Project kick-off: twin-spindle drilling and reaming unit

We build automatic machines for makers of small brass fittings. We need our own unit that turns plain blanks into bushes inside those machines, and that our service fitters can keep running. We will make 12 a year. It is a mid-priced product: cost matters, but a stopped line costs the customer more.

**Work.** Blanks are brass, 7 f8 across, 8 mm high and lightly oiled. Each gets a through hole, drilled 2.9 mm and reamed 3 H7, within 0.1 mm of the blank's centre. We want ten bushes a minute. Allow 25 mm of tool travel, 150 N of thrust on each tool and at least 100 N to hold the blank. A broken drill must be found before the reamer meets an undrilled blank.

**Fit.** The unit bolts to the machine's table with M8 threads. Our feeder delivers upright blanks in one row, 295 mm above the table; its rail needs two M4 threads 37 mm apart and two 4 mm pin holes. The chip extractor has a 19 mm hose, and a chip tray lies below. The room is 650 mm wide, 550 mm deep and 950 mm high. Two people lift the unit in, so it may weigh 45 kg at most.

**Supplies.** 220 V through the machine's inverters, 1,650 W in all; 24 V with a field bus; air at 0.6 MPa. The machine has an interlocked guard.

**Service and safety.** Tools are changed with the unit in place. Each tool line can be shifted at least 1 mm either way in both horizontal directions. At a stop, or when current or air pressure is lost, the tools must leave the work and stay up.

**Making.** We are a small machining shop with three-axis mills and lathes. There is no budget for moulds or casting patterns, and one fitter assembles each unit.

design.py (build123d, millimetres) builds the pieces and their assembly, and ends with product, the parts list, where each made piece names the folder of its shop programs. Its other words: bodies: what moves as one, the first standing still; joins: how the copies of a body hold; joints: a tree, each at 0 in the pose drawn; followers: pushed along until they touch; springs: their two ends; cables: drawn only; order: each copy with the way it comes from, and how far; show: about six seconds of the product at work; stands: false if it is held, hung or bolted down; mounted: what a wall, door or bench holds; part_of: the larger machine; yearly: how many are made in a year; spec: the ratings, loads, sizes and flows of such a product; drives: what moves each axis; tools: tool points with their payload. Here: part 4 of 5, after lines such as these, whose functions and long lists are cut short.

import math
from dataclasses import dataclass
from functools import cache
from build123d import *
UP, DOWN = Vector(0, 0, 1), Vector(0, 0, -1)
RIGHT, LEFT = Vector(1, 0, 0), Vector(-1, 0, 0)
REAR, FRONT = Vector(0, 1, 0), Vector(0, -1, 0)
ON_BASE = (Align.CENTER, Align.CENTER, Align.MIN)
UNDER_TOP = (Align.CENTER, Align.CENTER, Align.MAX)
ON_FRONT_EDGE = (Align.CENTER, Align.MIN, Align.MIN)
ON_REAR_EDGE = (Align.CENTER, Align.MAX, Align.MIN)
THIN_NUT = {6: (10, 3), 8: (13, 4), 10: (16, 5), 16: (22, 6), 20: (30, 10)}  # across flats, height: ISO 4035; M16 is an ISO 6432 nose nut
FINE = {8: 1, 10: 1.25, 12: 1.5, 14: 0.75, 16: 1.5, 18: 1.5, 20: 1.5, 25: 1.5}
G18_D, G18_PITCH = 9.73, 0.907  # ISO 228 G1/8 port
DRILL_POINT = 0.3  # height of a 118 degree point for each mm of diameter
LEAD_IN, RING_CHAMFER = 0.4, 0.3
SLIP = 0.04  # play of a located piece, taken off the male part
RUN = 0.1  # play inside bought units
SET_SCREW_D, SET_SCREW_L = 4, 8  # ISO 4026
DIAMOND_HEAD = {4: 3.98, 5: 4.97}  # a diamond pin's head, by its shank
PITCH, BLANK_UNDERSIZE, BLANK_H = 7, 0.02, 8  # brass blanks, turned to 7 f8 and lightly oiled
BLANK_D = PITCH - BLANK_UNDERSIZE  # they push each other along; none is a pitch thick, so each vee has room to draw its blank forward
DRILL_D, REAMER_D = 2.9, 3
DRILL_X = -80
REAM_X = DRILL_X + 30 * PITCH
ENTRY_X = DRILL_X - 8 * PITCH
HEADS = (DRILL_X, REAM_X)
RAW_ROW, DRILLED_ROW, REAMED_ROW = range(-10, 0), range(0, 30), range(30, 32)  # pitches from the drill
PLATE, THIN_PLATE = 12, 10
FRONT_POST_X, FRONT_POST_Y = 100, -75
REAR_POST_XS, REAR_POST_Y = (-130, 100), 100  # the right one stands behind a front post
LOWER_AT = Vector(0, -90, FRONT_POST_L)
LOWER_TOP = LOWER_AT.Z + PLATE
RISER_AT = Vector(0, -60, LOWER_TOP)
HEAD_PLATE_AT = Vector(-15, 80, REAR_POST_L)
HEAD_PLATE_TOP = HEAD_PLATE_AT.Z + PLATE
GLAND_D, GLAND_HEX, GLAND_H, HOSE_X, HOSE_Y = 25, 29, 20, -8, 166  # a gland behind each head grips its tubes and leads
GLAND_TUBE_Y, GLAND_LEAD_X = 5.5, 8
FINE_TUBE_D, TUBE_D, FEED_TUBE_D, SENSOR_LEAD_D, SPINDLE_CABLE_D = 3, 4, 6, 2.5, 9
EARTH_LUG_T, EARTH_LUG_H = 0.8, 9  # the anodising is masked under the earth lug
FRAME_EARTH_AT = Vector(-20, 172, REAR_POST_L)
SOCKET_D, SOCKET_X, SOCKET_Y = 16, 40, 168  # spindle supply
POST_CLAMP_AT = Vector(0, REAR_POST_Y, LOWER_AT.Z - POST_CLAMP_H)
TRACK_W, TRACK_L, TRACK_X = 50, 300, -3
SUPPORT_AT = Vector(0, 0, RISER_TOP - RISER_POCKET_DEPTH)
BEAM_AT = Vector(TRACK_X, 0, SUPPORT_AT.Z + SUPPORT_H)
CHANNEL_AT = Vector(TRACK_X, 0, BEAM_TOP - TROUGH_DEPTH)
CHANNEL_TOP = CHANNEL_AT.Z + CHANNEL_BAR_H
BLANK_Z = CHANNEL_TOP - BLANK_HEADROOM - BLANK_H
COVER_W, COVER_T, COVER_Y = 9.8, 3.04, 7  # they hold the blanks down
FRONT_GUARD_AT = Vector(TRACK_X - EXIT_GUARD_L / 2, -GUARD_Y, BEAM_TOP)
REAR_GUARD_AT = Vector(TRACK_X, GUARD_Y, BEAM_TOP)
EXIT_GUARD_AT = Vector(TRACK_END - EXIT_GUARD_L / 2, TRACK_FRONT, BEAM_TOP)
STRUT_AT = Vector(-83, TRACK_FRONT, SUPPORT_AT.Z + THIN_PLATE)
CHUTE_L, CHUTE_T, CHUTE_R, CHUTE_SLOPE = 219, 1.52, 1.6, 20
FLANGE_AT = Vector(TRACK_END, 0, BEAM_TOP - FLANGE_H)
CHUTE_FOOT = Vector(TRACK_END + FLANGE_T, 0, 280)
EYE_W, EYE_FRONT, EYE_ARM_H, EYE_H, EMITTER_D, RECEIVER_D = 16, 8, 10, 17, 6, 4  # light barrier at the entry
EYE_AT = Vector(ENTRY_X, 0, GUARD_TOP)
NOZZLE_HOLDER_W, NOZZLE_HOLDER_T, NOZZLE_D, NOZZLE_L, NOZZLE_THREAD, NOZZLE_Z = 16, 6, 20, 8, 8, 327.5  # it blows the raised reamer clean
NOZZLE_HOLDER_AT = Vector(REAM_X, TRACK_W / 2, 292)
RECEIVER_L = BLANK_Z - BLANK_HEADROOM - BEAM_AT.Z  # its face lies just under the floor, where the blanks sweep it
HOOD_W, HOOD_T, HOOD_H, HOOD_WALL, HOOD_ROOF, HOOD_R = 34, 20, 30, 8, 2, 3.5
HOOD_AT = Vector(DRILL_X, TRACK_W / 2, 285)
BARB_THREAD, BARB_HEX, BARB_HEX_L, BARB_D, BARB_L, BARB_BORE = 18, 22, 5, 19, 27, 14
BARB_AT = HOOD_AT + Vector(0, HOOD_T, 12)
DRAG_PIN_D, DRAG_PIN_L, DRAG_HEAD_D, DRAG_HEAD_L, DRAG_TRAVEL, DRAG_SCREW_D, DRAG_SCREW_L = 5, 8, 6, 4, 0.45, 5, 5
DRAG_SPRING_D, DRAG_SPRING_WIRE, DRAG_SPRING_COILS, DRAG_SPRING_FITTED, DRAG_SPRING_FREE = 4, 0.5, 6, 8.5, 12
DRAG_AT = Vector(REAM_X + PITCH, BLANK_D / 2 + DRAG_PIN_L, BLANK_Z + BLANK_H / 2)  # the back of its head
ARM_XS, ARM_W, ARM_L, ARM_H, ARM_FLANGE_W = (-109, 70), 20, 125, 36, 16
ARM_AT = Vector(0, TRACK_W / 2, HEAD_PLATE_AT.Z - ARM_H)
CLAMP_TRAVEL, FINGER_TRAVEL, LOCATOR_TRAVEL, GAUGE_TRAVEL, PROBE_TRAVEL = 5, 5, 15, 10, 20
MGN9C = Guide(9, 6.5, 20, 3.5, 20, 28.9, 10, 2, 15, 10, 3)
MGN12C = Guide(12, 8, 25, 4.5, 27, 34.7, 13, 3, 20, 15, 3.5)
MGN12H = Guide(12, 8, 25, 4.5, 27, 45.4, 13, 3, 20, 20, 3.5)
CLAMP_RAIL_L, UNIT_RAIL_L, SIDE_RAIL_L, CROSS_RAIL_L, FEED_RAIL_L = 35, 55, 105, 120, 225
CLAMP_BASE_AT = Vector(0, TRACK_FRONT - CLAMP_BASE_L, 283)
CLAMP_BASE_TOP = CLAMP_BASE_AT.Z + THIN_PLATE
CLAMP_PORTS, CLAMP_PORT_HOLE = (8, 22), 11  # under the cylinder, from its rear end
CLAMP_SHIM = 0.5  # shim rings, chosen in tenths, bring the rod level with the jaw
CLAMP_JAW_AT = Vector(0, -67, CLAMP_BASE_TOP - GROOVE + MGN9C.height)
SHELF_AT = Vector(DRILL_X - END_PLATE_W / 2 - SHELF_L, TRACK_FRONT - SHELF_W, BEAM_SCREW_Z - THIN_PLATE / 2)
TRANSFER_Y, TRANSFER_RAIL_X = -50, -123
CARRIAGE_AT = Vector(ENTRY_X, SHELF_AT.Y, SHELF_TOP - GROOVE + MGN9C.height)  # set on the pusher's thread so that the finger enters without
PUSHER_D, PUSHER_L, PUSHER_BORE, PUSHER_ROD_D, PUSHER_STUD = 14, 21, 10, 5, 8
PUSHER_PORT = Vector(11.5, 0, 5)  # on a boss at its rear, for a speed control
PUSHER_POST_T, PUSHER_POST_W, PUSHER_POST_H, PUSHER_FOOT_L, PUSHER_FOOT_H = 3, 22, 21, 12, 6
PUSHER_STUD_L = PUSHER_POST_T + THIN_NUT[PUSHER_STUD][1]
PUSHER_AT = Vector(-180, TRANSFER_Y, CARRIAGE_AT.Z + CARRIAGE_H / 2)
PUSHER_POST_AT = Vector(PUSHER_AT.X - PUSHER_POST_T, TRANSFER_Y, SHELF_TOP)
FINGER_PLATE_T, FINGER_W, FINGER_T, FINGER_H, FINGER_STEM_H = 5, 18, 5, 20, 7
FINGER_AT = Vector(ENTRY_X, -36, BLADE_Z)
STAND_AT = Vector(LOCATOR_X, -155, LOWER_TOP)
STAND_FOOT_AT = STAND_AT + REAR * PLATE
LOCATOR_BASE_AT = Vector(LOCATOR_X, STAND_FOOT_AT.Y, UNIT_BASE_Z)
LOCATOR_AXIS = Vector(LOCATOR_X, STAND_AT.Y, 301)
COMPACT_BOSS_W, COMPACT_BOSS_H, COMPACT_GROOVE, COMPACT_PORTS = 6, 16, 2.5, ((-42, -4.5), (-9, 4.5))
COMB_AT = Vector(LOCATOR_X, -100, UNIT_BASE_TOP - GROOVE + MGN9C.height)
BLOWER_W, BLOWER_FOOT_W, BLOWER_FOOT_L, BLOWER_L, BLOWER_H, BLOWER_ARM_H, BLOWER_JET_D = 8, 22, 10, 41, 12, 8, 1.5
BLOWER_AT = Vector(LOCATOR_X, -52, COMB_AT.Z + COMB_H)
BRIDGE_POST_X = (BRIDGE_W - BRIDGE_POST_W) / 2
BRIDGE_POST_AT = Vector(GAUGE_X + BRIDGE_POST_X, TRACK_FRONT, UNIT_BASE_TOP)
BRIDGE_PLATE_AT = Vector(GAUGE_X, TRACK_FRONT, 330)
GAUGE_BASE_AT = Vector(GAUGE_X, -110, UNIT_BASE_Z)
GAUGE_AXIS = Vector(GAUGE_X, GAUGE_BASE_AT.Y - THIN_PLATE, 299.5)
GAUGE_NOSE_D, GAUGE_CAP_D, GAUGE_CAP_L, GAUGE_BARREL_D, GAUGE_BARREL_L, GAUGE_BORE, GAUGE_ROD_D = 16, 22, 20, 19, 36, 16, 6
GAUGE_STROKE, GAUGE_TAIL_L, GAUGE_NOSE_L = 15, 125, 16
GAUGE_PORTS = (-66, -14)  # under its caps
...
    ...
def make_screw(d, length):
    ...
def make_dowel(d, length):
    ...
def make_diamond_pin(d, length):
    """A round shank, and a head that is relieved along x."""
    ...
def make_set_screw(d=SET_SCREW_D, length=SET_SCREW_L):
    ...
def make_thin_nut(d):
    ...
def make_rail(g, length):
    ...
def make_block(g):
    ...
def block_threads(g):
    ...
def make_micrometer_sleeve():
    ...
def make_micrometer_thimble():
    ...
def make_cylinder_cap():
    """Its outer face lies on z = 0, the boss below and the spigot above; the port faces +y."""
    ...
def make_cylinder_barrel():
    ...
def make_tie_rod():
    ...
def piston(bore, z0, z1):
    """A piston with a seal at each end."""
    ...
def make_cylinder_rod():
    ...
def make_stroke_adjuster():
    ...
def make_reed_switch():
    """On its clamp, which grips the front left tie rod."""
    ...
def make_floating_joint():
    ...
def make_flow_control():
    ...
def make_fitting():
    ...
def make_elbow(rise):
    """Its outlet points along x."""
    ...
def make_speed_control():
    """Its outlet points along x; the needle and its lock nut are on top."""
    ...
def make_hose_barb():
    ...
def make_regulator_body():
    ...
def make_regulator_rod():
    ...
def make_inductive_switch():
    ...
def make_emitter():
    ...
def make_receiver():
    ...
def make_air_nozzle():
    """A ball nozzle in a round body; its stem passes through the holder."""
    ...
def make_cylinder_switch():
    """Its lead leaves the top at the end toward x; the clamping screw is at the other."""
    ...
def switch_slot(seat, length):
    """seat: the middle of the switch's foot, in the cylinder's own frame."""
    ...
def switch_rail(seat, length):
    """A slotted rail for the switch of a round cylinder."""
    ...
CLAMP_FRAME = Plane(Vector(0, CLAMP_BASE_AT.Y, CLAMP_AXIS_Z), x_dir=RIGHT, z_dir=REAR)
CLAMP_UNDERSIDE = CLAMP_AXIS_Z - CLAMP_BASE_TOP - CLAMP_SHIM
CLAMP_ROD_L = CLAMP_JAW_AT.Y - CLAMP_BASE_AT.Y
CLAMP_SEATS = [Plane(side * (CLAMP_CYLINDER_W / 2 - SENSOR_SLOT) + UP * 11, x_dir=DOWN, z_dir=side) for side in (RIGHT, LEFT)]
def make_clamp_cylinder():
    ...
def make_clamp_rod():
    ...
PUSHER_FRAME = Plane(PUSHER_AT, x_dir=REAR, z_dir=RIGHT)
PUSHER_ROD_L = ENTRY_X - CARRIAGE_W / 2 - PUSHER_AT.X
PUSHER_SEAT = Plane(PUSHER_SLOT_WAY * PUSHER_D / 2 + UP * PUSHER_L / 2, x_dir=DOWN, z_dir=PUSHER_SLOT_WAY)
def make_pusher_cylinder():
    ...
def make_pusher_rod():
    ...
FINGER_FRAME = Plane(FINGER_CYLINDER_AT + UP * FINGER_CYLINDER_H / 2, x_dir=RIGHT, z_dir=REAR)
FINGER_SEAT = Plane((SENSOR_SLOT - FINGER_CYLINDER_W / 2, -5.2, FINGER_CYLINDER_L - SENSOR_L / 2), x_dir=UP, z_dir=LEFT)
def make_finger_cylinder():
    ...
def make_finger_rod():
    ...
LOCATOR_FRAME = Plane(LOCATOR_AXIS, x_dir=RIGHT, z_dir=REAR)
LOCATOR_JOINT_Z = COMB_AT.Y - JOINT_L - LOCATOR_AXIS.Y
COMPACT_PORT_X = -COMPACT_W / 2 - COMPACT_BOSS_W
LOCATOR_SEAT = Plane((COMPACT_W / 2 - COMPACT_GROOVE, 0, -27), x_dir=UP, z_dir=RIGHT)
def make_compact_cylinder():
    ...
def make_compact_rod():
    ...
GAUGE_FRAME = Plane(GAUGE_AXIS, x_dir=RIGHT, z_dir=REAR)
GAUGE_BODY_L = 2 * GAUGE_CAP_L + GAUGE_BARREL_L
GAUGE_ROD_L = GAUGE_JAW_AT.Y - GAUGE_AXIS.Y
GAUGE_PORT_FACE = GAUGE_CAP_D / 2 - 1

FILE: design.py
GAUGE_SEAT = Plane((0, GAUGE_PORT_FACE, -GAUGE_BODY_L / 2), x_dir=UP, z_dir=REAR)


def make_gauge_cylinder():
    with BuildPart() as p:
        rod(GAUGE_BARREL_D, -GAUGE_BODY_L, 0)
        for z in (-GAUGE_BODY_L, -GAUGE_CAP_L):
            rod(GAUGE_CAP_D, z, z + GAUGE_CAP_L)
        rod(GAUGE_NOSE_D, -GAUGE_BODY_L - 10, GAUGE_NOSE_L)
        switch_rail(GAUGE_SEAT, GAUGE_BARREL_L)
        for z in GAUGE_PORTS:
            peg(9, (0, GAUGE_PORT_FACE, z), REAR, 2, Mode.SUBTRACT)
            peg(FITTING_THREAD, (0, GAUGE_PORT_FACE, z), FRONT, 4.5, Mode.SUBTRACT)
        rod(GAUGE_BORE, -GAUGE_BODY_L + GAUGE_CAP_L + 2, -GAUGE_BODY_L + GAUGE_CAP_L + 2 + 17 + GAUGE_STROKE, Mode.SUBTRACT)
        rod(GAUGE_ROD_D + RUN / 2, -GAUGE_TAIL_L, GAUGE_ROD_L, Mode.SUBTRACT)
    return p.part


def make_gauge_rod():
    """With the stroke adjuster and its lock nut on the tail."""
    adjuster = -GAUGE_BODY_L - 10 - GAUGE_STROKE
    with BuildPart() as p:
        rod(GAUGE_ROD_D, -GAUGE_TAIL_L, GAUGE_ROD_L + 8)
        piston(GAUGE_BORE, -GAUGE_BODY_L + GAUGE_CAP_L + 2, -GAUGE_BODY_L + GAUGE_CAP_L + 19)
        rod(15, adjuster - 12, adjuster)
        hexagon(13, adjuster - 18, adjuster - 12)
        hexagon(10, adjuster - 22, adjuster - 18, rotation=30)
    return p.part


TWIN_FRAME = Plane(TWIN_AT)
TWIN_SEAT = Plane((-12, TWIN_T / 2 - SENSOR_SLOT, 40), x_dir=DOWN, z_dir=REAR)


def make_twin_cylinder():
    with BuildPart() as p:
        Box(TWIN_W, TWIN_T, TWIN_L, align=ON_BASE)
        with Locations((0, -TWIN_T / 2, 0)):
            Box(TWIN_CHANNEL_W, TWIN_CHANNEL_DEPTH, TWIN_L, align=ON_FRONT_EDGE, mode=Mode.SUBTRACT)
        for x in either(TWIN_ROD_X):
            rod(TWIN_BORE, 24, 24 + 12 + PROBE_TRAVEL, Mode.SUBTRACT, (x, 0))
            rod(TWIN_ROD_D + RUN / 2, 0, 24, Mode.SUBTRACT, (x, 0))
            rod(TWIN_BORE + 2, TWIN_L - 1, TWIN_L, Mode.SUBTRACT, (x, 0))
        through_bolt_holes(TWIN_SCREWS, TWIN_FRAME)
        switch_slot(TWIN_SEAT, 2 * TWIN_L)
        for z in TWIN_PORTS:
            peg(FITTING_THREAD, (0, TWIN_T / 2, z), FRONT, 5, Mode.SUBTRACT)
    return p.part


def make_twin_rods():
    with BuildPart() as p:
        with Locations((0, 0, -TWIN_GAP)):
            Box(TWIN_W - 2, TWIN_T - 2, TWIN_PLATE_T, align=UNDER_TOP)
        for x in either(TWIN_ROD_X):
            rod(TWIN_ROD_D, -TWIN_GAP, 24 + PROBE_TRAVEL, at=(x, 0))
            rod(TWIN_BORE - RUN / 2, 24 + PROBE_TRAVEL, 24 + 12 + PROBE_TRAVEL, at=(x, 0))
        rod(PROBE_THREAD, -TWIN_GAP - TWIN_PLATE_T, -TWIN_GAP, Mode.SUBTRACT)
    return p.part


def air_ducts(length):
    for d, x, y in DUCTS:
        for at in grid(either(x), either(y), 0):
            rod(d, 0, length, Mode.SUBTRACT, (at.X, at.Y))


def make_motor_housing():
    with BuildPart() as p:
        Box(BODY_W, BODY_L, MOTOR_HOUSING_H, align=ON_BASE)
        rod(SHAFT_D + RUN, 0, MOTOR_HOUSING_H, Mode.SUBTRACT)
        air_ducts(MOTOR_HOUSING_H)
        for spot in HOUSING_BOLTS.spots:
            peg(HOUSING_BOLTS.d, spot - MOTOR_HOUSING_AT, FRONT, HOUSING_THREAD_L, Mode.SUBTRACT)
        for spot in HOUSING_DOWELS.spots:
            peg(HOUSING_DOWELS.d + SLIP / 2, spot - MOTOR_HOUSING_AT, FRONT, HOUSING_DOWELS.length / 2 + 1, Mode.SUBTRACT)
    return p.part


def make_end_housing():
    with BuildPart() as p:
        Box(BODY_W, BODY_L, END_HOUSING_H, align=ON_BASE)
        rod(SHAFT_D + RUN, 0, FAN_Z, Mode.SUBTRACT)
        air_ducts(FAN_Z)
        with Locations((0, 0, FAN_Z)):
            Box(BODY_W - 2 * FAN_WALL, BODY_L - 2 * FAN_WALL, FAN_H, align=ON_BASE, mode=Mode.SUBTRACT)
        rod(FAN_EYE, FAN_Z, INLET_Z, Mode.SUBTRACT)
        with Locations((0, INLET_Y, INLET_Z)):
            Box(BODY_W - 2 * FAN_WALL, INLETS * INLET_PITCH, INLET_H + 2 * FAN_WALL, mode=Mode.SUBTRACT)
            with GridLocations(1, INLET_PITCH, 1, INLETS):
                Box(BODY_W, INLET_W, INLET_H, mode=Mode.SUBTRACT)
        peg(ENTRY_THREAD, CABLE_ENTRY_AT - END_HOUSING_AT, FRONT, ENTRY_THREAD_L + 1, Mode.SUBTRACT)
        with Locations((0, BODY_L / 2 - ENTRY_THREAD_L - 1, FAN_Z + FAN_H + FAN_WALL)):
            Box(WIRE_ROOM_W, WIRE_ROOM_L, END_HOUSING_H, align=ON_REAR_EDGE, mode=Mode.SUBTRACT)
    return p.part


def make_cowl():
    with BuildPart() as p:
        Box(BODY_W, COWL_L, COWL_H, align=ON_BASE)
        Box(BODY_W - 2 * COWL_WALL, COWL_L - 2 * COWL_WALL, COWL_H - COWL_WALL, align=ON_BASE, mode=Mode.SUBTRACT)
        with Locations(CONNECTOR_AT - COWL_AT):
            rod(EARTH_STUD_D, 0, CONNECTOR_H, at=((CORES - 1) / 2 * CONNECTOR_PITCH, 0))
    return p.part


def make_terminal_strip():
    with BuildPart() as p:
        with Locations((-CONNECTOR_PITCH / 2, 0, 0)):
            Box((CORES - 1) * CONNECTOR_PITCH, CONNECTOR_T, CONNECTOR_H, align=ON_BASE)
    return p.part


def make_nose():
    with BuildPart() as p:
        rod(NOSE_D, 0, NOSE_L)
        chamfer(p.edges().sort_by(Axis.Z)[0], LEAD_IN)
        rod(SHAFT_D + RUN, 0, NOSE_L, Mode.SUBTRACT)
        rod(BEARING_D + RUN / 2, NOSE_LIP - RUN / 4, NOSE_LIP + BEARING_L + RUN / 4, Mode.SUBTRACT)
    return p.part


def make_shaft():
    collar, fan = NOSE_AT.Z + NOSE_LIP - SHAFT_AT.Z, END_HOUSING_AT.Z + FAN_Z + 1 - SHAFT_AT.Z
    socket = [(0, 0), (ER_GAUGE / 2, 0), (ER_BORE / 2, ER_TAPER_L), (ER_BORE / 2, ER_BORE_DEPTH), (0, ER_BORE_DEPTH + DRILL_POINT * ER_BORE)]
    with BuildPart() as p:
        rod(ER_THREAD, 0, ER_THREAD_L - RELIEF_W)
        chamfer(p.edges().sort_by(Axis.Z)[0], 0.6)
        rod(ER_THREAD - 1.2, 0, ER_THREAD_L)
        rod(SHAFT_D, ER_THREAD_L, fan + FAN_H - 2)
        rod(BEARING_D, collar, collar + BEARING_L)
        rod(FAN_D, fan, fan + 1)
        with Locations((0, 0, fan)), PolarLocations((FAN_D + FAN_EYE) / 4 - 2, FAN_VANES):
            Box((FAN_D - FAN_EYE) / 2 + 3, 1, FAN_H - 2, align=ON_BASE)
        revolve(half_section(socket), Axis.Z, mode=Mode.SUBTRACT)
        with Locations(*grid(either((SHAFT_FLATS + SHAFT_D) / 2), 0, SHAFT_FLATS_Z)):
            Box(SHAFT_D, SHAFT_D, SHAFT_FLATS_L, align=ON_BASE, mode=Mode.SUBTRACT)
    return p.part


def gland_body(d, thread_l, flats, height):
    rod(d, -thread_l, 0)
    hexagon(flats, 0, height / 4)
    revolve(half_section([(0, 0), (flats / 2 - 0.5, 0), (flats / 2 - 0.5, height - 2), (flats / 2 - 2.5, height), (0, height)]), Axis.Z)


def make_spindle_gland():
    with BuildPart() as p:
        gland_body(ENTRY_THREAD, ENTRY_THREAD_L, ENTRY_HEX, ENTRY_GLAND_H)
        rod(SPINDLE_CABLE_D + 2 * RUN, -ENTRY_THREAD_L, ENTRY_GLAND_H, Mode.SUBTRACT)
    return p.part


def make_gland():
    with BuildPart() as p:
        gland_body(GLAND_D, THIN_PLATE, GLAND_HEX, GLAND_H)
        for side in (-1, 1):
            rod(FEED_TUBE_D + 2 * RUN, -PLATE, GLAND_H, Mode.SUBTRACT, (0, side * GLAND_TUBE_Y))
            rod(SENSOR_LEAD_D + 2 * RUN, -PLATE, GLAND_H, Mode.SUBTRACT, (side * GLAND_LEAD_X, 0))
    return p.part


def lug_reach(d):
    """From an earth lug's screw to its upright barrel."""
    return d + 2.5


def make_earth_lug(d):
    with BuildPart() as p:
        rod(2 * d, 0, EARTH_LUG_T)
        Box(lug_reach(d), d, EARTH_LUG_T, align=(Align.MIN, Align.CENTER, Align.MIN))
        rod(d + 0.4, 0, EARTH_LUG_H, at=(lug_reach(d), 0))
        rod(d + 0.2, 0, EARTH_LUG_T, Mode.SUBTRACT)
    return p.part


def make_shim():
    with BuildPart() as p:
        rod(2 * CLAMP_CYLINDER_SCREWS.d, 0, CLAMP_SHIM)
        rod(CLAMP_CYLINDER_SCREWS.d + RUN, 0, CLAMP_SHIM, Mode.SUBTRACT)
    return p.part


def make_socket():
    with BuildPart() as p:
        rod(SOCKET_D, -PLATE - 10, 0)
        hexagon(20, 0, 5)
        rod(SOCKET_D - 2, 5, 22)
        rod(SOCKET_D - 4, -PLATE - 10, -PLATE, Mode.SUBTRACT)
    return p.part


def collet_nose():
    """The 30 degree face on which the nut bears."""
    return [(3.9, -ER_STANDOFF), (3.9 + 3 * math.tan(math.radians(30)), 3 - ER_STANDOFF)]


def make_collet():
    grip = REAMER_D / 2
    with BuildPart() as p:
        revolve(half_section([(grip, -ER_STANDOFF), *collet_nose(), (ER_GAUGE / 2, 0), (ER_BORE / 2, ER_TAPER_L), (ER_BORE / 2 - 0.4, ER_TAPER_L + 1.5), (grip, ER_TAPER_L + 1.5)]), Axis.Z)
        with Locations((0, 0, -ER_STANDOFF)), PolarLocations(ER_GAUGE / 2, 3):
            Box(ER_GAUGE, 0.3, ER_TAPER_L + 2, align=ON_BASE, mode=Mode.SUBTRACT)
    return p.part


def make_collet_nut():
    seat, top = collet_nose(), ER_NUT_L - ER_STANDOFF
    with BuildPart() as p:
        revolve(half_section([*seat, (ER_THREAD / 2, seat[1][1]), (ER_THREAD / 2, top), (ER_NUT_D / 2, top), (ER_NUT_D / 2, 0.5 - ER_STANDOFF), (ER_NUT_D / 2 - 0.5, -ER_STANDOFF)]), Axis.Z)
        for x in either(7):  # for a pin spanner
            rod(2, -ER_STANDOFF, 2 - ER_STANDOFF, Mode.SUBTRACT, (x, 0))
    return p.part


def make_drill():
    with BuildPart() as p:
        with BuildSketch(mode=Mode.PRIVATE) as section:
            Circle(DRILL_D / 2)
            with PolarLocations(DRILL_D * 0.45, 2):
                Circle(DRILL_D * 0.3, mode=Mode.SUBTRACT)
        revolve(half_section([(0, 0), (DRILL_D / 2, DRILL_POINT * DRILL_D), (DRILL_D / 2, 1), (0, 1)]), Axis.Z)
        add(Solid.extrude_linear_with_rotation(section.sketch.face().moved(Pos(0, 0, 1)), (0, 0, 1), (0, 0, FLUTE_L - 1), 300))
        rod(REAMER_D, FLUTE_L, DRILL_L)
    return p.part


def make_reamer():
    with BuildPart() as p:
        rod(REAMER_D, 0, REAMER_L)
        chamfer(p.edges().sort_by(Axis.Z)[0], LEAD_IN)
        with PolarLocations(REAMER_D / 2, 6):
            Cylinder(0.45, FLUTE_L, align=ON_BASE, mode=Mode.SUBTRACT)
    return p.part


def valve_x(i):
    return (i - (VALVES - 1) / 2) * VALVE_PITCH


def make_valve_terminal():
    with BuildPart() as p:
        Box(TERMINAL_L, TERMINAL_W, TERMINAL_H, align=ON_FRONT_EDGE)
        with Locations(*[(valve_x(i), TERMINAL_W, 1) for i in range(VALVES)]):
            Box(VALVE_W, VALVE_L, VALVE_H - 1, align=ON_FRONT_EDGE)
        with Locations((0, sum(INPUT_YS) / 2, VALVE_H)):
            Box(VALVES * VALVE_PITCH, 26, INPUT_H - VALVE_H - OUTLET_H, align=ON_BASE)
        for at in grid([valve_x(i) for i in range(INPUT_PLACES)], INPUT_YS, 0):
            rod(8, VALVE_H, INPUT_H, at=(at.X, at.Y))
        for i in range(VALVES):
            for y in OUTLET_YS:
                rod(10, TERMINAL_H, TERMINAL_H + OUTLET_H, at=(valve_x(i), y))
        for i, d in ((0, 12), (VALVES - 1, 13)):  # M12 plug for 24 V and the bus; 8 mm air inlet
            peg(d, (valve_x(i), TERMINAL_W + VALVE_L, VALVE_H / 2), REAR, 14)
            peg(d - 4, (valve_x(i), TERMINAL_W + VALVE_L + 14, VALVE_H / 2), FRONT, 10, Mode.SUBTRACT)
        through_bolt_holes(TERMINAL_SCREWS, Plane(TERMINAL_AT))
    return p.part


@cache
def make_blank(hole):
    with BuildPart() as p:
        rod(BLANK_D, 0, BLANK_H)
        if hole:
            rod(hole, 0, BLANK_H, Mode.SUBTRACT)
    return p.part


# ---- Placing
def facing(point, way, x_dir=None):
    return Location(Plane(point, x_dir=x_dir, z_dir=way))


def each(*places, stations=HEADS):
    """The places at every station in turn."""
    return [Pos(x, 0, 0) * (p if isinstance(p, Location) else Location(p)) for x in stations for p in places]

def fastener_places(name):
    return [Pos(x, 0, 0) * facing(s + f.way * f.lift, f.way, getattr(f, "relief", None)) for f in FASTENERS if f.name == name for x in f.stations for s in f.spots]


def screws_of(d, length):
    return [place * make_screw(d, length) for place in fastener_places(f"Screw M{d}x{length}")]


def dowels_of(d, length):
    return [place * make_dowel(d, length) for place in fastener_places(f"Dowel {d}x{length}")]


def diamond_pins_of(d, length):
    return [place * make_diamond_pin(d, length) for place in fastener_places(f"Diamond pin {d}x{length}")]


def copies(piece, places):
    return [place * piece for place in places]


def block_places(ways):
    return [w.place(b) for w in ways for b in w.blocks]


def row(pitches):
    return [Pos(DRILL_X + i * PITCH, 0, BLANK_Z) for i in pitches]


CHUTE_AT = Location(CHUTE_FOOT) * Rot(0, CHUTE_SLOPE, 0)
MICROMETERS = [seat * facing((0, 0, 0), RIGHT, REAR) for seat in (SIDE_SEAT, CROSS_SEAT)]
SET_SCREWS = [seat * facing((SEAT_T / 2, -STEM_D / 2 - SET_SCREW_L, 0), FRONT) for seat in (SIDE_SEAT, CROSS_SEAT)]
SPRINGS = [facing(s, REAR) for s in grid(SIDE_SLIDE_AT.X, SIDE_SPRING_Y, SIDE_SPRING_ZS)] + [facing(s, RIGHT) for s in grid(CROSS_SPRING_X, CROSS_SLIDE_Y, CROSS_SPRING_ZS)]
CAPS = [Location(CYLINDER_AT), Location(CYLINDER_AT + UP * CYLINDER_L, (0, 180, 0))]
FEED_PORTS = [CYLINDER_AT + Vector(0, CAP_W / 2, z) for z in (CAP_PORT_Z, CYLINDER_L - CAP_PORT_Z)]
JOINT_AT = Vector(0, CYLINDER_AT.Y, LUG_AT.Z + LUG_H)
ROD_NUTS = [JOINT_AT + UP * JOINT_L, CYLINDER_AT + UP * (ADJUSTER_Z + BUMPER_L + ADJUSTER_L)]
CLAMP_ELBOWS = grid(0, [CLAMP_BASE_AT.Y + y for y in CLAMP_PORTS], CLAMP_BASE_TOP + CLAMP_SHIM)
CLAMP_OUTLETS = (RIGHT, LEFT)
SPEED_CONTROL_AT = PUSHER_FRAME.from_local_coords(PUSHER_PORT)
COMPACT_ELBOWS = [LOCATOR_AXIS + Vector(COMPACT_PORT_X, y, z) for y, z in COMPACT_PORTS]
GAUGE_FITTINGS = [GAUGE_AXIS + Vector(0, y, -GAUGE_PORT_FACE) for y in GAUGE_PORTS]
TWIN_FITTINGS = [TWIN_AT + Vector(0, TWIN_T / 2, z) for z in TWIN_PORTS]
BLOWER_PORT = BLOWER_AT + UP * (BLOWER_H - BLOWER_ARM_H / 2)
NOZZLE_AT = Vector(REAM_X, NOZZLE_HOLDER_AT.Y, NOZZLE_Z)
EMITTER_AT, RECEIVER_AT = EYE_AT + UP * EYE_H, Vector(ENTRY_X, 0, BEAM_AT.Z)
SOCKET_AT = Vector(SOCKET_X, SOCKET_Y, HEAD_PLATE_TOP)
DRAG_SEAT = DRAG_AT + REAR * DRAG_SPRING_FITTED
CYLINDER_SWITCHES = {  # its use: the cylinder, and the switch's place
    "transfer": ("Pusher cylinder-1", Location(PUSHER_FRAME) * Location(PUSHER_SEAT)),
    "finger": ("Finger cylinder-1", Location(FINGER_FRAME) * Location(FINGER_SEAT)),
    **{f"clamp {k + 1}": (f"Clamp cylinder-{k + 1}", Pos(x, 0, 0) * Location(CLAMP_FRAME) * Location(CLAMP_SEATS[k])) for k, x in enumerate(HEADS)},
    "locator": ("Locator cylinder-1", Location(LOCATOR_FRAME) * Location(LOCATOR_SEAT)),
    "gauge": ("Gauge cylinder-1", Location(GAUGE_FRAME) * Location(GAUGE_SEAT)),
    "probe": ("Probe cylinder-1", Location(TWIN_FRAME) * Location(TWIN_SEAT)),
}

if __name__ == "__main__":
    assembly = Compound(children=[
        *copies(make_front_post(), [Pos(x, FRONT_POST_Y, 0) for x in either(FRONT_POST_X)]),  # Front post
        *copies(make_rear_post(), [Pos(x, REAR_POST_Y, 0) for x in REAR_POST_XS]),  # Rear post
        *copies(make_post_clamp(), each(POST_CLAMP_AT, stations=REAR_POST_XS)),  # Post clamp
        Location(LOWER_AT) * make_lower_plate(),  # Lower plate-1
        Location(RISER_AT) * make_riser_plate(),  # Riser plate-1
        Pos(REAM_X, 0, LOWER_TOP) * make_chip_tube(),  # Chip tube-1
        *copies(make_head_prop(), each(PROP_AT, stations=(-2 * PROP_AT.X, 0))),  # Head prop
        Location(HEAD_PLATE_AT) * make_head_plate(),  # Head plate-1
        *copies(make_tie_arm(), each(ARM_AT, stations=ARM_XS)),  # Tie arm
        Location(TERMINAL_AT) * make_valve_terminal(),  # Valve terminal-1
        *copies(make_socket(), each(SOCKET_AT)),  # Spindle socket
        *copies(make_gland(), each(Vector(HOSE_X, HOSE_Y, HEAD_PLATE_TOP))),  # Gland
        facing(FRAME_EARTH_AT, DOWN, REAR) * make_earth_lug(FRAME_EARTH_SCREWS.d),  # Frame earth lug-1
        Location(SUPPORT_AT) * make_track_support(),  # Track support-1
        Location(STRUT_AT) * make_strut(),  # Strut-1
        Location(BEAM_AT) * make_track_beam(),  # Track beam-1
        Location(CHANNEL_AT) * make_channel_bar(),  # Channel bar-1
        *copies(make_cover_strip(), [Pos(TRACK_X, y, CHANNEL_TOP) for y in either(COVER_Y)]),  # Cover strip
        Location(FRONT_GUARD_AT) * make_front_guard(),  # Front guard-1
        Location(REAR_GUARD_AT) * make_rear_guard(),  # Rear guard-1
        Location(EXIT_GUARD_AT) * make_exit_guard(),  # Exit guard-1
        CHUTE_AT * make_chute(),  # Chute-1
        facing(FLANGE_AT, RIGHT, REAR) * make_chute_flange(),  # Chute flange-1
        Location(EYE_AT) * make_eye_bracket(),  # Eye bracket-1
        Location(EMITTER_AT) * make_emitter(),  # Light emitter-1
        facing(EMITTER_AT + DOWN * EYE_ARM_H, DOWN) * make_thin_nut(EMITTER_D),  # Emitter nut-1
        Location(RECEIVER_AT) * make_receiver(),  # Light receiver-1
        Location(NOZZLE_HOLDER_AT) * make_nozzle_holder(),  # Nozzle holder-1
        facing(NOZZLE_AT, FRONT) * make_air_nozzle(),  # Air nozzle-1
        Location(HOOD_AT) * make_chip_hood(),  # Chip hood-1
        facing(BARB_AT, REAR, RIGHT) * make_hose_barb(),  # Hose barb-1
        facing(DRAG_AT, FRONT) * make_drag_pin(),  # Drag pin-1
        facing(DRAG_AT, REAR) * make_drag_spring(),  # Drag spring-1
        facing(DRAG_SEAT + REAR * DRAG_SCREW_L, REAR) * make_set_screw(DRAG_SCREW_D, DRAG_SCREW_L),  # Drag screw-1
        *copies(make_blank(0), row(RAW_ROW)),  # Blank
        *copies(make_blank(DRILL_D), row(DRILLED_ROW)),  # Drilled blank
        *copies(make_blank(REAMER_D), row(REAMED_ROW)),  # Reamed bush
        *copies(make_clamp_base(), each(CLAMP_BASE_AT)),  # Clamp base
        *copies(make_end_plate(), [*each(CLAMP_BASE_AT), Location((SHELF_AT.X, TRANSFER_Y, SHELF_AT.Z), (0, 0, -90))]),  # End plate
        *copies(make_rail(MGN9C, CLAMP_RAIL_L), each(CLAMP_WAY.place())),  # Clamp rail
        *copies(make_block(MGN9C), each(*block_places([CLAMP_WAY]))),  # Clamp block
        *copies(make_clamp_jaw(), each(CLAMP_JAW_AT)),  # Clamp jaw
        *copies(make_shim(), each(*CLAMP_CYLINDER_SCREWS.spots)),  # Shim
        *copies(make_clamp_cylinder(), each(CLAMP_FRAME)),  # Clamp cylinder
        *copies(make_clamp_rod(), each(CLAMP_FRAME)),  # Clamp rod
        *copies(make_elbow(LONG_ELBOW_RISE), [facing(s + RIGHT * x, DOWN, way) for x, way in zip(HEADS, CLAMP_OUTLETS) for s in CLAMP_ELBOWS]),  # Long elbow
        *copies(make_rail(MGN9C, UNIT_RAIL_L), [w.place() for w in UNIT_WAYS]),  # Unit rail
        *copies(make_block(MGN9C), block_places(UNIT_WAYS)),  # Unit block
        Location(SHELF_AT) * make_shelf(),  # Shelf-1
        Location(PUSHER_POST_AT) * make_pusher_post(),  # Pusher post-1
        Location(PUSHER_FRAME) * make_pusher_cylinder(),  # Pusher cylinder-1
        Location(PUSHER_FRAME) * make_pusher_rod(),  # Pusher rod-1
        facing(PUSHER_AT + LEFT * PUSHER_POST_T, LEFT, UP) * make_thin_nut(PUSHER_STUD),  # Pusher nut-1
        facing(SPEED_CONTROL_AT, REAR, LEFT) * make_speed_control(),  # Speed control-1
        Location(CARRIAGE_AT) * make_carriage(),  # Carriage-1
        Location(FINGER_FRAME) * make_finger_cylinder(),  # Finger cylinder-1
        Location(FINGER_FRAME) * make_finger_rod(),  # Finger rod-1
        Location(FINGER_AT) * make_finger(),  # Finger-1
        Location(STAND_AT) * make_stand(),  # Stand-1
        Location(STAND_FOOT_AT) * make_stand_foot(),  # Stand foot-1
        Location(LOCATOR_BASE_AT) * make_locator_base(),  # Locator base-1
        Location(LOCATOR_FRAME) * make_compact_cylinder(),  # Locator cylinder-1
        Location(LOCATOR_FRAME) * make_compact_rod(),  # Locator rod-1
        Location(COMB_AT) * make_comb(),  # Comb-1
        Location(BLOWER_AT) * make_blower(),  # Blower-1
        *copies(make_elbow(ELBOW_RISE), [*(facing(s, LEFT, REAR) for s in COMPACT_ELBOWS), facing(BLOWER_PORT, FRONT, RIGHT)]),  # Elbow
        Location(GAUGE_BASE_AT) * make_gauge_base(),  # Gauge base-1
        Location(GAUGE_BASE_AT) * make_gauge_plate(),  # Gauge plate-1
        Location(GAUGE_FRAME) * make_gauge_cylinder(),  # Gauge cylinder-1
        Location(GAUGE_FRAME) * make_gauge_rod(),  # Gauge rod-1
        facing(GAUGE_AXIS + REAR * THIN_PLATE, REAR, RIGHT) * make_thin_nut(GAUGE_NOSE_D),  # Nose nut-1
        facing(GAUGE_AXIS + REAR * GAUGE_ROD_L, FRONT) * make_thin_nut(GAUGE_ROD_D),  # Gauge nut-1
        Location(GAUGE_JAW_AT) * make_gauge_jaw(),  # Gauge jaw-1
        *copies(make_bridge_post(), each(BRIDGE_POST_AT, stations=(-2 * BRIDGE_POST_X, 0))),  # Bridge post
        Location(BRIDGE_PLATE_AT) * make_bridge_plate(),  # Bridge plate-1
        Location(TWIN_FRAME) * make_twin_cylinder(),  # Probe cylinder-1
        Location(TWIN_FRAME) * make_twin_rods(),  # Probe rods-1
        Location(PROBE_AT) * make_probe(),  # Probe-1
        *copies(make_fitting(), [*(facing(s, REAR) for s in TWIN_FITTINGS), *(facing(s, DOWN) for s in GAUGE_FITTINGS)]),  # Fitting
        *copies(make_cylinder_switch(), [place for _, place in CYLINDER_SWITCHES.values()]),  # Cylinder switch
        *copies(make_upright(), each(UPRIGHT_AT)),  # Upright
        *copies(make_gusset(), each(GUSSET_AT)),  # Gusset
        *copies(make_rail(MGN12C, SIDE_RAIL_L), each(*[w.place() for w in SIDE_WAYS])),  # Side rail
        *copies(make_block(MGN12C), each(*block_places(SIDE_WAYS))),  # Side block
        *copies(make_side_slide(), each(SIDE_SLIDE_AT)),  # Side slide
        *copies(make_back_plate(), each(BACK_PLATE_AT)),  # Back plate
        *copies(make_corner_block(), each(*grid(CORNER_AT.X, CORNER_AT.Y, CORNER_ZS))),  # Corner block
        *copies(make_spring_seat(), each(SPRING_SEAT_AT)),  # Spring seat
        *copies(make_spring_block(), each(SPRING_BLOCK_AT)),  # Spring block
        *copies(make_spring(), each(*SPRINGS)),  # Spring
        *copies(make_micrometer_seat(), each(SIDE_SEAT, CROSS_SEAT)),  # Micrometer seat
        *copies(make_micrometer_sleeve(), each(*MICROMETERS)),  # Micrometer sleeve
        *copies(make_micrometer_thimble(), each(*MICROMETERS)),  # Micrometer thimble
        *copies(make_set_screw(), each(*SET_SCREWS)),  # Set screw
        *copies(make_side_lock_plate(), each(SIDE_LOCK_AT)),  # Side lock plate
        *copies(make_cross_lock_plate(), each(CROSS_LOCK_AT, stations=CROSS_LOCK_XS)),  # Cross lock plate

        *copies(make_foot_angle(), each(ANGLE_AT)),  # Foot angle
        *copies(make_lock_spacer(), each(*[facing(s, FRONT) for s in FOOT_LOCK_SCREWS.spots], stations=[REAM_X])),  # Lock spacer
        *copies(make_lock_washer(), each(*[facing(s + FRONT * (STAGE_GAP + PLATE), FRONT) for s in FOOT_LOCK_SCREWS.spots], stations=[REAM_X])),  # Lock washer
        *copies(make_rail(MGN12C, CROSS_RAIL_L), each(*[w.place() for w in CROSS_WAYS])),  # Cross rail
        *copies(make_block(MGN12C), each(*block_places(CROSS_WAYS))),  # Cross block
        *copies(make_cross_slide(), each(CROSS_SLIDE_AT)),  # Cross slide
        *copies(make_rail(MGN12H, FEED_RAIL_L), each(*[w.place() for w in FEED_WAYS])),  # Feed rail
        *copies(make_block(MGN12H), each(*block_places(FEED_WAYS))),  # Feed block
        *copies(make_feed_slide(), each(FEED_SLIDE_AT)),  # Feed slide
        *copies(make_rod_lug(), each(LUG_AT)),  # Rod lug
        *copies(make_striker(), each(STRIKER_AT)),  # Striker
        *copies(make_regulator_bracket(), each(BRACKET_AT)),  # Regulator bracket
        *copies(make_regulator_body(), each(REGULATOR_AT)),  # Regulator body
        *copies(make_regulator_rod(), each(REGULATOR_AT)),  # Regulator rod
        *copies(make_thin_nut(REGULATOR_D), each(Vector(0, REGULATOR_AT.Y, BRACKET_AT.Z + BRACKET_H / 2))),  # Regulator nut
        *copies(make_switch_bracket(), each(SWITCH_BRACKET_AT)),  # Switch bracket
        *copies(make_inductive_switch(), each(facing(SWITCH_AT, RIGHT))),  # Inductive switch
        *copies(make_thin_nut(SWITCH_D), each(facing(Vector(SWITCH_BRACKET_AT.X + SWITCH_BRACKET_T / 2, SWITCH_AT.Y, SWITCH_AT.Z), RIGHT))),  # Switch nut
        *copies(make_cylinder_plate(), each(CYLINDER_PLATE_AT)),  # Cylinder plate
        *copies(make_cylinder_cap(), each(*CAPS)),  # Cylinder cap
        *copies(make_cylinder_barrel(), each(CYLINDER_AT)),  # Cylinder barrel
        *copies(make_tie_rod(), each(*CYLINDER_SCREWS.spots)),  # Tie rod
        *copies(make_cylinder_rod(), each(CYLINDER_AT)),  # Cylinder rod
        *copies(make_stroke_adjuster(), each(CYLINDER_AT + UP * ADJUSTER_Z)),  # Stroke adjuster
        *copies(make_reed_switch(), each(CYLINDER_AT)),  # Reed switch
        *copies(make_flow_control(), each(*[facing(s, REAR, way) for s, way in zip(FEED_PORTS, (UP, DOWN))])),  # Flow control
        *copies(make_floating_joint(), [*each(JOINT_AT), facing(LOCATOR_AXIS + REAR * (LOCATOR_JOINT_Z + JOINT_L), FRONT)]),  # Floating joint
        *copies(make_thin_nut(ROD_THREAD), [*each(*[Location(s, (0, 0, 30)) for s in ROD_NUTS]), facing(LOCATOR_AXIS + REAR * LOCATOR_JOINT_Z, FRONT)]),  # Rod nut
        *copies(make_spindle_seat(), each(SPINDLE_SEAT_AT)),  # Spindle seat
        *copies(make_motor_housing(), each(MOTOR_HOUSING_AT)),  # Motor housing
        *copies(make_end_housing(), each(END_HOUSING_AT)),  # End housing
        *copies(make_cowl(), each(COWL_AT)),  # Cowl
        *copies(make_terminal_strip(), each(CONNECTOR_AT)),  # Terminal strip
        *copies(make_spindle_gland(), each(facing(CABLE_ENTRY_AT, REAR))),  # Spindle gland
        *copies(make_nose(), each(NOSE_AT)),  # Nose
        *copies(make_shaft(), each(SHAFT_AT)),  # Shaft
        *copies(make_collet(), each(SHAFT_AT)),  # Collet
        *copies(make_collet_nut(), each(SHAFT_AT)),  # Collet nut
        Pos(DRILL_X, 0, TOOL_TIP_Z) * make_drill(),  # Drill-1
        Pos(REAM_X, 0, TOOL_TIP_Z) * make_reamer(),  # Reamer-1
        *screws_of(3, 5),  # Screw M3x5
        *screws_of(3, 6),  # Screw M3x6
        *screws_of(3, 8),  # Screw M3x8
        *screws_of(3, 10),  # Screw M3x10
        *screws_of(3, 12),  # Screw M3x12
        *screws_of(3, 16),  # Screw M3x16
        *screws_of(3, 20),  # Screw M3x20
        *screws_of(3, 25),  # Screw M3x25
        *screws_of(4, 12),  # Screw M4x12
        *screws_of(4, 16),  # Screw M4x16
        *screws_of(4, 20),  # Screw M4x20
        *screws_of(4, 30),  # Screw M4x30
        *screws_of(4, 35),  # Screw M4x35
        *screws_of(4, 45),  # Screw M4x45
        *screws_of(4, 50),  # Screw M4x50
        *screws_of(5, 12),  # Screw M5x12
        *screws_of(5, 16),  # Screw M5x16
        *screws_of(5, 20),  # Screw M5x20
        *screws_of(5, 25),  # Screw M5x25
        *screws_of(5, 30),  # Screw M5x30
        *screws_of(5, 35),  # Screw M5x35
        *screws_of(5, 50),  # Screw M5x50
        *screws_of(6, 16),  # Screw M6x16
        *screws_of(6, 20),  # Screw M6x20
        *screws_of(6, 45),  # Screw M6x45
        *screws_of(8, 20),  # Screw M8x20
        *dowels_of(4, 10),  # Dowel 4x10
        *dowels_of(4, 16),  # Dowel 4x16
        *dowels_of(5, 12),  # Dowel 5x12
        *diamond_pins_of(4, 10),  # Diamond pin 4x10
        *diamond_pins_of(4, 16),  # Diamond pin 4x16
        *diamond_pins_of(5, 12),  # Diamond pin 5x12
    ])


# ---- Names of copies
def named(piece, *numbers):
    return [f"{piece}-{n}" for n in numbers]


def of(k, *pieces, count=1):
    """The copies on head or clamp k of pieces that each has count of."""
    return [f"{piece}-{k * count + i + 1}" for piece in pieces for i in range(count)]


def set_of(k, *joints):
    """The screws or dowels of these joints at their k-th station."""
    names = []
    for joint in (part for whole in joints for part in getattr(whole, "pins", [whole])):
        before = sum(len(f.spots) * len(f.stations) for f in FASTENERS[:FASTENERS.index(joint)] if f.name == joint.name)
        names += [f"{joint.name}-{before + k * len(joint.spots) + i + 1}" for i in range(len(joint.spots))]
    return names


def switch_of(use):
    return f"Cylinder switch-{list(CYLINDER_SWITCHES).index(use) + 1}"


def made(name, material, finish):
    return {name: {"folder": name.lower().replace(" ", "_"), "material": material, "finish": finish}}


def bought(name, what, finish, material, grams, *threads, **more):
    return {name: {"bought": what, "finish": finish, "material": material, "grams": grams, **({"threads": list(threads)} if threads else {}), **more}}


def fastener(f):
    if isinstance(f, Screws):
        return {f.name: {"bought": f"ISO4762 M{f.d}x{f.length}", "finish": BLACK}}
    if f.relief is None:
        return {f.name: {"bought": f"ISO2338 {f.d}x{f.length}"}}
    what = f"diamond locating pin {f.d} x {f.length}, shank {f.d} m6, head {DIAMOND_HEAD[f.d]}, hardened and ground"
    return bought(f.name, what, SATIN, "steel", DIAMOND_GRAMS[f.d, f.length])


def along_z(male, d, z0, z1, pitch=None):
    return thread(male, d, (0, 0, z0), (0, 0, z1), pitch)


def guide(rail, block, g, size, length, rail_finish, block_finish, kg_a_metre, block_grams):
    what = f"linear guide {size}, rail {length} mm"
    return bought(rail, what, rail_finish, "steel", round(kg_a_metre * length)) | bought(block, what, block_finish, "steel", block_grams, *block_threads(g))


ALUMINIUM, STEEL, MILD_STEEL, TOUGH_STEEL = "aluminium 6061-T6", "steel C45", "mild steel S235", "alloy steel 42CrMo4"
SLATE, GREY, BLACK, BRIGHT, NAVY = "#6e6f86 anodised aluminium", "#626262 anodised aluminium", "blackened steel", "stainless steel", "#08202f paint"
SATIN, PHOSPHATED, SLATE_STEEL, POST_FINISH, CYLINDER_GREY, DARK = "#8e8e8e steel", "#5c5c5c steel", "#6e6f86 steel", "#8785a2 steel", "#6a6a6a aluminium", "#2a2a2e aluminium"
SLATE_PIECES = ["Post clamp", "Lower plate", "Riser plate", "Head plate", "Tie arm", "Chip hood", "Track support", "Strut", "Track beam", "Exit guard", "Eye bracket", "Nozzle holder", "Clamp base", "End plate", "Shelf", "Pusher post",
                "Stand", "Stand foot", "Locator base", "Gauge plate", "Bridge post", "Bridge plate", "Upright", "Gusset", "Side slide", "Back plate", "Corner block",
                "Cross slide", "Feed slide", "Rod lug", "Regulator bracket", "Switch bracket", "Cylinder plate", "Chip tube", "Head prop"]
GREY_PIECES = ["Blower", "Spring seat", "Spring block", "Micrometer seat", "Spindle seat"]
FEED_CYLINDER = "tie-rod air cylinder SCJ 32 x 25, adjustable stroke, magnetic piston"
CLAMP_CYLINDER, PUSHER_CYLINDER = "block air cylinder 16 x 10, magnetic piston", "pin air cylinder 10 bore, stroke spaced to 7, spring return, magnetic piston"
FINGER_CYLINDER, LOCATOR_CYLINDER = "guided block air cylinder 10 x 5, spring return, magnetic piston", "compact air cylinder 32 x 15, M5 ports, magnetic piston"
GAUGE_CYLINDER, PROBE_CYLINDER = "round air cylinder MAJ 16 x 15, adjustable stroke, magnetic piston", "twin-rod air cylinder 10 x 20, rear ports, magnetic piston"
MICROMETER, REGULATOR = "micrometer head 0-13 mm, 9.5 mm stem", "hydraulic speed regulator M20 x 1.5, 15 mm, 1 to 8 mm/s, for 500 N, spring return"
SPINDLE = "square air-cooled spindle motor 220 V 800 W 300 Hz 18000 rpm, ER11, IP54, with shaft fan, terminal box and PTC thermistor"
DIAMOND_GRAMS = {(4, 10): 0.8, (4, 16): 1.3, (5, 12): 1.5}
M10_FINE, PORT_THREAD = FINE[ROD_THREAD], along_z(True, FITTING_THREAD, 0, -3.5)

PIECES = {}

for entry in [
    *(made(name, ALUMINIUM, SLATE) for name in SLATE_PIECES),
    *(made(name, ALUMINIUM, GREY) for name in GREY_PIECES),
    *(made(name, STEEL, POST_FINISH) for name in ("Front post", "Rear post")),
    *(made(name, STEEL, BRIGHT) for name in ("Clamp jaw", "Gauge jaw", "Finger")),
    made("Probe", TOUGH_STEEL, BRIGHT),
    made("Drag pin", TOUGH_STEEL, BLACK),
    *(made(name, STEEL, SLATE_STEEL) for name in ("Gauge base", "Side lock plate", "Cross lock plate", "Foot angle")),
    *(made(name, STEEL, PHOSPHATED) for name in ("Carriage", "Striker", "Lock spacer", "Lock washer")),
    *(made(name, MILD_STEEL, BLACK) for name in ("Front guard", "Rear guard", "Cover strip")),
    made("Comb", STEEL, BLACK),
    made("Channel bar", TOUGH_STEEL, BLACK),
    *(made(name, "stainless steel 304", "#565656 stainless steel") for name in ("Chute", "Chute flange")),
    *(made(name, "stainless steel 304", BRIGHT) for name in ("Spring", "Drag spring")),
    bought("Blank", "brass blank 7 f8 x 8", "brass", "brass", 2.6, prop=True),
    bought("Drilled blank", "brass blank 7 f8 x 8, drilled 2.9", "brass", "brass", 2.2, prop=True),
    bought("Reamed bush", "brass bush 7 f8 x 8, reamed 3", "brass", "brass", 2.1, prop=True),
    guide("Clamp rail", "Clamp block", MGN9C, "MGN9C", CLAMP_RAIL_L, "#96961a steel", "#0a961a plastic", 0.38, 16),
    guide("Unit rail", "Unit block", MGN9C, "MGN9C", UNIT_RAIL_L, "#96961a steel", "#0a961a plastic", 0.38, 16),
    guide("Side rail", "Side block", MGN12C, "MGN12C", SIDE_RAIL_L, PHOSPHATED, BLACK, 0.65, 34),
    guide("Cross rail", "Cross block", MGN12C, "MGN12C", CROSS_RAIL_L, PHOSPHATED, BLACK, 0.65, 34),
    guide("Feed rail", "Feed block", MGN12H, "MGN12H", FEED_RAIL_L, "#4c475c steel", BLACK, 0.65, 54),
    bought("Cylinder cap", FEED_CYLINDER, NAVY, "aluminium", 140, thread(False, G18_D, (0, CAP_W / 2, CAP_PORT_Z), (0, CAP_W / 2 - 8, CAP_PORT_Z), G18_PITCH),
           *(thread(False, CYLINDER_SCREWS.d, s, s + UP * CAP_THREAD_DEPTH) for s in grid(either(CAP_BOLTS / 2), either(CAP_BOLTS / 2), 0)),
           *(thread(False, TIE_ROD_D, s, s + DOWN * (TIE_ROD_THREAD_L + 2)) for s in grid(either(CAP_BOLTS / 2), either(CAP_BOLTS / 2), CAP_H))),
    bought("Cylinder barrel", FEED_CYLINDER, "aluminium", "aluminium", 36),
    bought("Tie rod", FEED_CYLINDER, BRIGHT, "steel", 13, along_z(True, TIE_ROD_D, CAP_H, CAP_H - TIE_ROD_THREAD_L), along_z(True, TIE_ROD_D, CYLINDER_L - CAP_H, CYLINDER_L - CAP_H + TIE_ROD_THREAD_L)),
    bought("Cylinder rod", FEED_CYLINDER, "chrome", "steel", 240, along_z(True, ROD_THREAD, ROD_SHOULDER, ROD_END, M10_FINE), along_z(True, ROD_THREAD, TAIL_SHOULDER, TAIL_END, M10_FINE)),
    bought("Stroke adjuster", "stroke adjusting sleeve M10 x 1.25 with bumper", BRIGHT, "steel", 95, along_z(False, ROD_THREAD, BUMPER_L + ADJUSTER_L - ADJUSTER_HEX_L, BUMPER_L + ADJUSTER_L, M10_FINE)),
    bought("Reed switch", "reed switch 24 V 0.1 A on tie-rod clamp", "#707070 plastic", "plastic", 16),
    bought("Flow control", "flow control G1/8 to 6 mm tube", BRIGHT, "brass", 22, along_z(True, G18_D, 0, -6, G18_PITCH)),
    bought("Floating joint", "floating joint M10 x 1.25", BLACK, "steel", 90, along_z(True, ROD_THREAD, 0, -JOINT_STUD_L, M10_FINE), along_z(False, ROD_THREAD, JOINT_L, JOINT_L - JOINT_SOCKET_L, M10_FINE)),
    bought("Regulator body", REGULATOR, BLACK, "steel", 170, along_z(True, REGULATOR_D, 0, -REGULATOR_L, FINE[REGULATOR_D])),
    bought("Regulator rod", REGULATOR, "chrome", "steel", 15),
    bought("Inductive switch", "inductive switch M8 x 1, non-flush, NPN, 4 mm, 24 V", BRIGHT, "brass", 10, along_z(True, SWITCH_D, 0, SWITCH_L, FINE[SWITCH_D])),
    bought("Micrometer sleeve", MICROMETER, "chrome", "steel", 15, along_z(False, MIC_SPINDLE_D, THIMBLE_FROM, SEAT_T + MIC_SLEEVE_L, MIC_PITCH)),
    bought("Micrometer thimble", MICROMETER, "chrome", "steel", 22, along_z(True, MIC_SPINDLE_D, SEAT_T + 2 * CENTRING, SEAT_T + MIC_SLEEVE_L + 2 * CENTRING, MIC_PITCH)),
    bought("Clamp cylinder", CLAMP_CYLINDER, DARK, "aluminium", 45, *(thread(False, FITTING_THREAD, (0, CLAMP_UNDERSIDE, z), (0, CLAMP_UNDERSIDE - 4.5, z)) for z in CLAMP_PORTS)),
    bought("Clamp rod", CLAMP_CYLINDER, "chrome", "steel", 14, along_z(True, 5, CLAMP_ROD_L, CLAMP_ROD_L + 7)),
    bought("Pusher cylinder", PUSHER_CYLINDER, BRIGHT, "brass", 16, along_z(True, PUSHER_STUD, 0, -PUSHER_STUD_L, FINE[PUSHER_STUD]), thread(False, FITTING_THREAD, PUSHER_PORT, PUSHER_PORT + LEFT * 4.5)),
    bought("Pusher rod", PUSHER_CYLINDER, "chrome", "steel", 5, along_z(True, 4, PUSHER_ROD_L, PUSHER_ROD_L + 5)),
    bought("Finger cylinder", FINGER_CYLINDER, CYLINDER_GREY, "aluminium", 22),
    bought("Finger rod", FINGER_CYLINDER, BRIGHT, "steel", 10, *(thread(False, FINGER_SCREWS.d, s, s + DOWN * (FINGER_PLATE_T - 0.4)) for s in map(FINGER_FRAME.to_local_coords, FINGER_SCREWS.spots))),
    bought("Locator cylinder", LOCATOR_CYLINDER, CYLINDER_GREY, "aluminium", 170, *(thread(False, FITTING_THREAD, (COMPACT_PORT_X, -up, z), (COMPACT_PORT_X + 5, -up, z)) for z, up in COMPACT_PORTS)),
    bought("Locator rod", LOCATOR_CYLINDER, "chrome", "steel", 70, along_z(True, ROD_THREAD, LOCATOR_JOINT_Z - 8, LOCATOR_JOINT_Z + JOINT_SOCKET_L - 2, M10_FINE)),
    bought("Gauge cylinder", GAUGE_CYLINDER, DARK, "aluminium", 55, along_z(True, GAUGE_NOSE_D, 0, GAUGE_NOSE_L, FINE[GAUGE_NOSE_D]),
           *(thread(False, FITTING_THREAD, (0, GAUGE_PORT_FACE, z), (0, GAUGE_PORT_FACE - 4.5, z)) for z in GAUGE_PORTS)),
    bought("Nose nut", "cylinder nose nut M16 x 1.5", BRIGHT, "steel", 10, along_z(False, GAUGE_NOSE_D, 0, THIN_NUT[GAUGE_NOSE_D][1], FINE[GAUGE_NOSE_D])),
    bought("Shim", "shim ring DIN 988 3 x 6 x 0.5", BRIGHT, "steel", 0.1),
    bought("Gauge rod", GAUGE_CYLINDER, PHOSPHATED, "steel", 65, along_z(True, GAUGE_ROD_D, GAUGE_ROD_L - 8, GAUGE_ROD_L + 8)),
    bought("Probe cylinder", PROBE_CYLINDER, CYLINDER_GREY, "aluminium", 100, *(thread(False, FITTING_THREAD, (0, TWIN_T / 2, z), (0, TWIN_T / 2 - 5, z)) for z in TWIN_PORTS)),
    bought("Probe rods", PROBE_CYLINDER, BRIGHT, "steel", 45, along_z(False, PROBE_THREAD, -TWIN_GAP - TWIN_PLATE_T, -TWIN_GAP)),
    bought("Fitting", "push-in fitting M5 to 4 mm tube", BRIGHT, "brass", 3, PORT_THREAD),
    bought("Elbow", "push-in elbow M5 to 4 mm tube", "black plastic", "brass", 4, PORT_THREAD),
    bought("Long elbow", "long push-in elbow M5 to 4 mm tube", "black plastic", "brass", 6, PORT_THREAD),
    bought("Speed control", "elbow speed control M5 to 3 mm tube, meter-in, with lock nut", "black plastic", "brass", 7, PORT_THREAD),
    bought("Cylinder switch", "two-point magnetic cylinder switch 24 V, NPN, with slot clamp and M8 plug", "black plastic", "plastic", 2),
    bought("Hose barb", "hose barb M18 x 1.5 for 19 mm hose", BRIGHT, "brass", 40, along_z(True, BARB_THREAD, 0, -HOOD_WALL, FINE[BARB_THREAD])),
    bought("Air nozzle", "ball air nozzle M8 x 1, 4 mm tube", PHOSPHATED, "steel", 18, along_z(True, NOZZLE_THREAD, 0, -NOZZLE_HOLDER_T, FINE[NOZZLE_THREAD])),
    bought("Light emitter", "light barrier emitter M6, 24 V", POST_FINISH, "steel", 7, along_z(True, EMITTER_D, -EYE_H, EYE_H)),
    bought("Light receiver", "light barrier receiver M4, NPN, 24 V", BRIGHT, "steel", 3, along_z(True, RECEIVER_D, 0, RECEIVER_L)),
    bought("Valve terminal", "valve terminal 24 V 1.5 A IP65, ten valve places with exhaust throttles, two with a pilot check valve, sixteen two-channel M8 inputs, M12 bus plug", DARK, "aluminium", 820),
    bought("Spindle socket", "M12 power socket with its moulded plug, M-coded, 5 pins and earth, 630 V 8 A, M16 x 1.5 mounting", BRIGHT, "brass", 35, along_z(True, SOCKET_D, 0, -PLATE - 10, FINE[SOCKET_D])),
    bought("Spindle gland", "cable gland M16 x 1.5 for 5 to 10 mm, with screen contact", BRIGHT, "brass", 24, along_z(True, ENTRY_THREAD, 0, -ENTRY_THREAD_L, FINE[ENTRY_THREAD])),
    bought("Gland", "split cable gland M25 x 1.5 for 2 x 6 and 2 x 2.5 mm", "black plastic", "plastic", 14, along_z(True, GLAND_D, 0, -THIN_PLATE, FINE[GLAND_D])),
    bought("Frame earth lug", "angled ring terminal M5, toothed, 4 mm2", "zinc steel", "copper", 1.5),
    bought("Motor housing", SPINDLE, GREY, "aluminium", 1750, *(thread(False, HOUSING_BOLTS.d, s - MOTOR_HOUSING_AT, s - MOTOR_HOUSING_AT + FRONT * HOUSING_THREAD_L) for s in HOUSING_BOLTS.spots)),
    bought("End housing", SPINDLE, GREY, "aluminium", 450, thread(False, ENTRY_THREAD, CABLE_ENTRY_AT - END_HOUSING_AT, CABLE_ENTRY_AT - END_HOUSING_AT + FRONT * (ENTRY_THREAD_L + 1), FINE[ENTRY_THREAD])),
    bought("Cowl", SPINDLE, GREY, "aluminium", 55),
    bought("Terminal strip", SPINDLE, "white plastic", "plastic", 6),
    bought("Nose", SPINDLE, SATIN, "steel", 480),
    bought("Shaft", SPINDLE, SATIN, "steel", 520, along_z(True, ER_THREAD, 0, ER_THREAD_L - RELIEF_W, FINE[ER_THREAD])),
    bought("Collet", "spring collet ER11, 3 mm", BRIGHT, "spring steel", 6),
    bought("Collet nut", "round collet nut ER11 M14 x 0.75", SATIN, "steel", 18, along_z(False, ER_THREAD, 0, ER_NUT_L - ER_STANDOFF, FINE[ER_THREAD])),
    bought("Drill", "carbide stub drill 2.9 x 46, 3 mm shank", "#b8b040 metal", "carbide", 4),
    bought("Reamer", "carbide machine reamer 3 H7 x 61, DIN 212", "#b8b040 metal", "carbide", 6),
    {"Set screw": {"bought": f"ISO4026 M{SET_SCREW_D}x{SET_SCREW_L}", "finish": BLACK}, "Drag screw": {"bought": f"ISO4026 M{DRAG_SCREW_D}x{DRAG_SCREW_L}", "finish": BLACK}},
    {"Gauge nut": {"bought": "ISO4035 M6"}, "Emitter nut": {"bought": "ISO4035 M6"}},
    {"Switch nut": {"bought": "ISO4035 M8x1"}, "Pusher nut": {"bought": "ISO4035 M8x1"}, "Rod nut": {"bought": "ISO4035 M10x1.25"}, "Regulator nut": {"bought": "ISO4035 M20x1.5"}},
    *map(fastener, FASTENERS),
]:
    PIECES |= entry

# ---- Bodies, joints and drives
AIR = 0.6  # MPa
SPINDLE_RPM, SPINDLE_TORQUE, SPINDLE_PEAK = 18000, 0.42, 0.8
RETURN_SPRING = 5  # N, in the single-acting cylinders
DRILL_THRUST, CLAMP_FORCE, ROW_DRAG = 150, 100, 10  # N; the drag pin presses with 7 N, which holds a dry row back with 10 at most
INDEX_SPEED = 50  # mm/s, set at the pusher's speed control and the comb's throttles
TOOLS = ("Drill-1", "Reamer-1")
POSTS = [*named("Front post", 1, 2), *named("Rear post", 1, 2)]
ROW = [*of(0, "Blank", count=len(RAW_ROW)), *of(0, "Drilled blank", count=len(DRILLED_ROW)), *of(0, "Reamed bush", count=len(REAMED_ROW))]


def thrust(bore, rod_d=0):
    return round(AIR * math.pi / 4 * (bore**2 - rod_d**2))
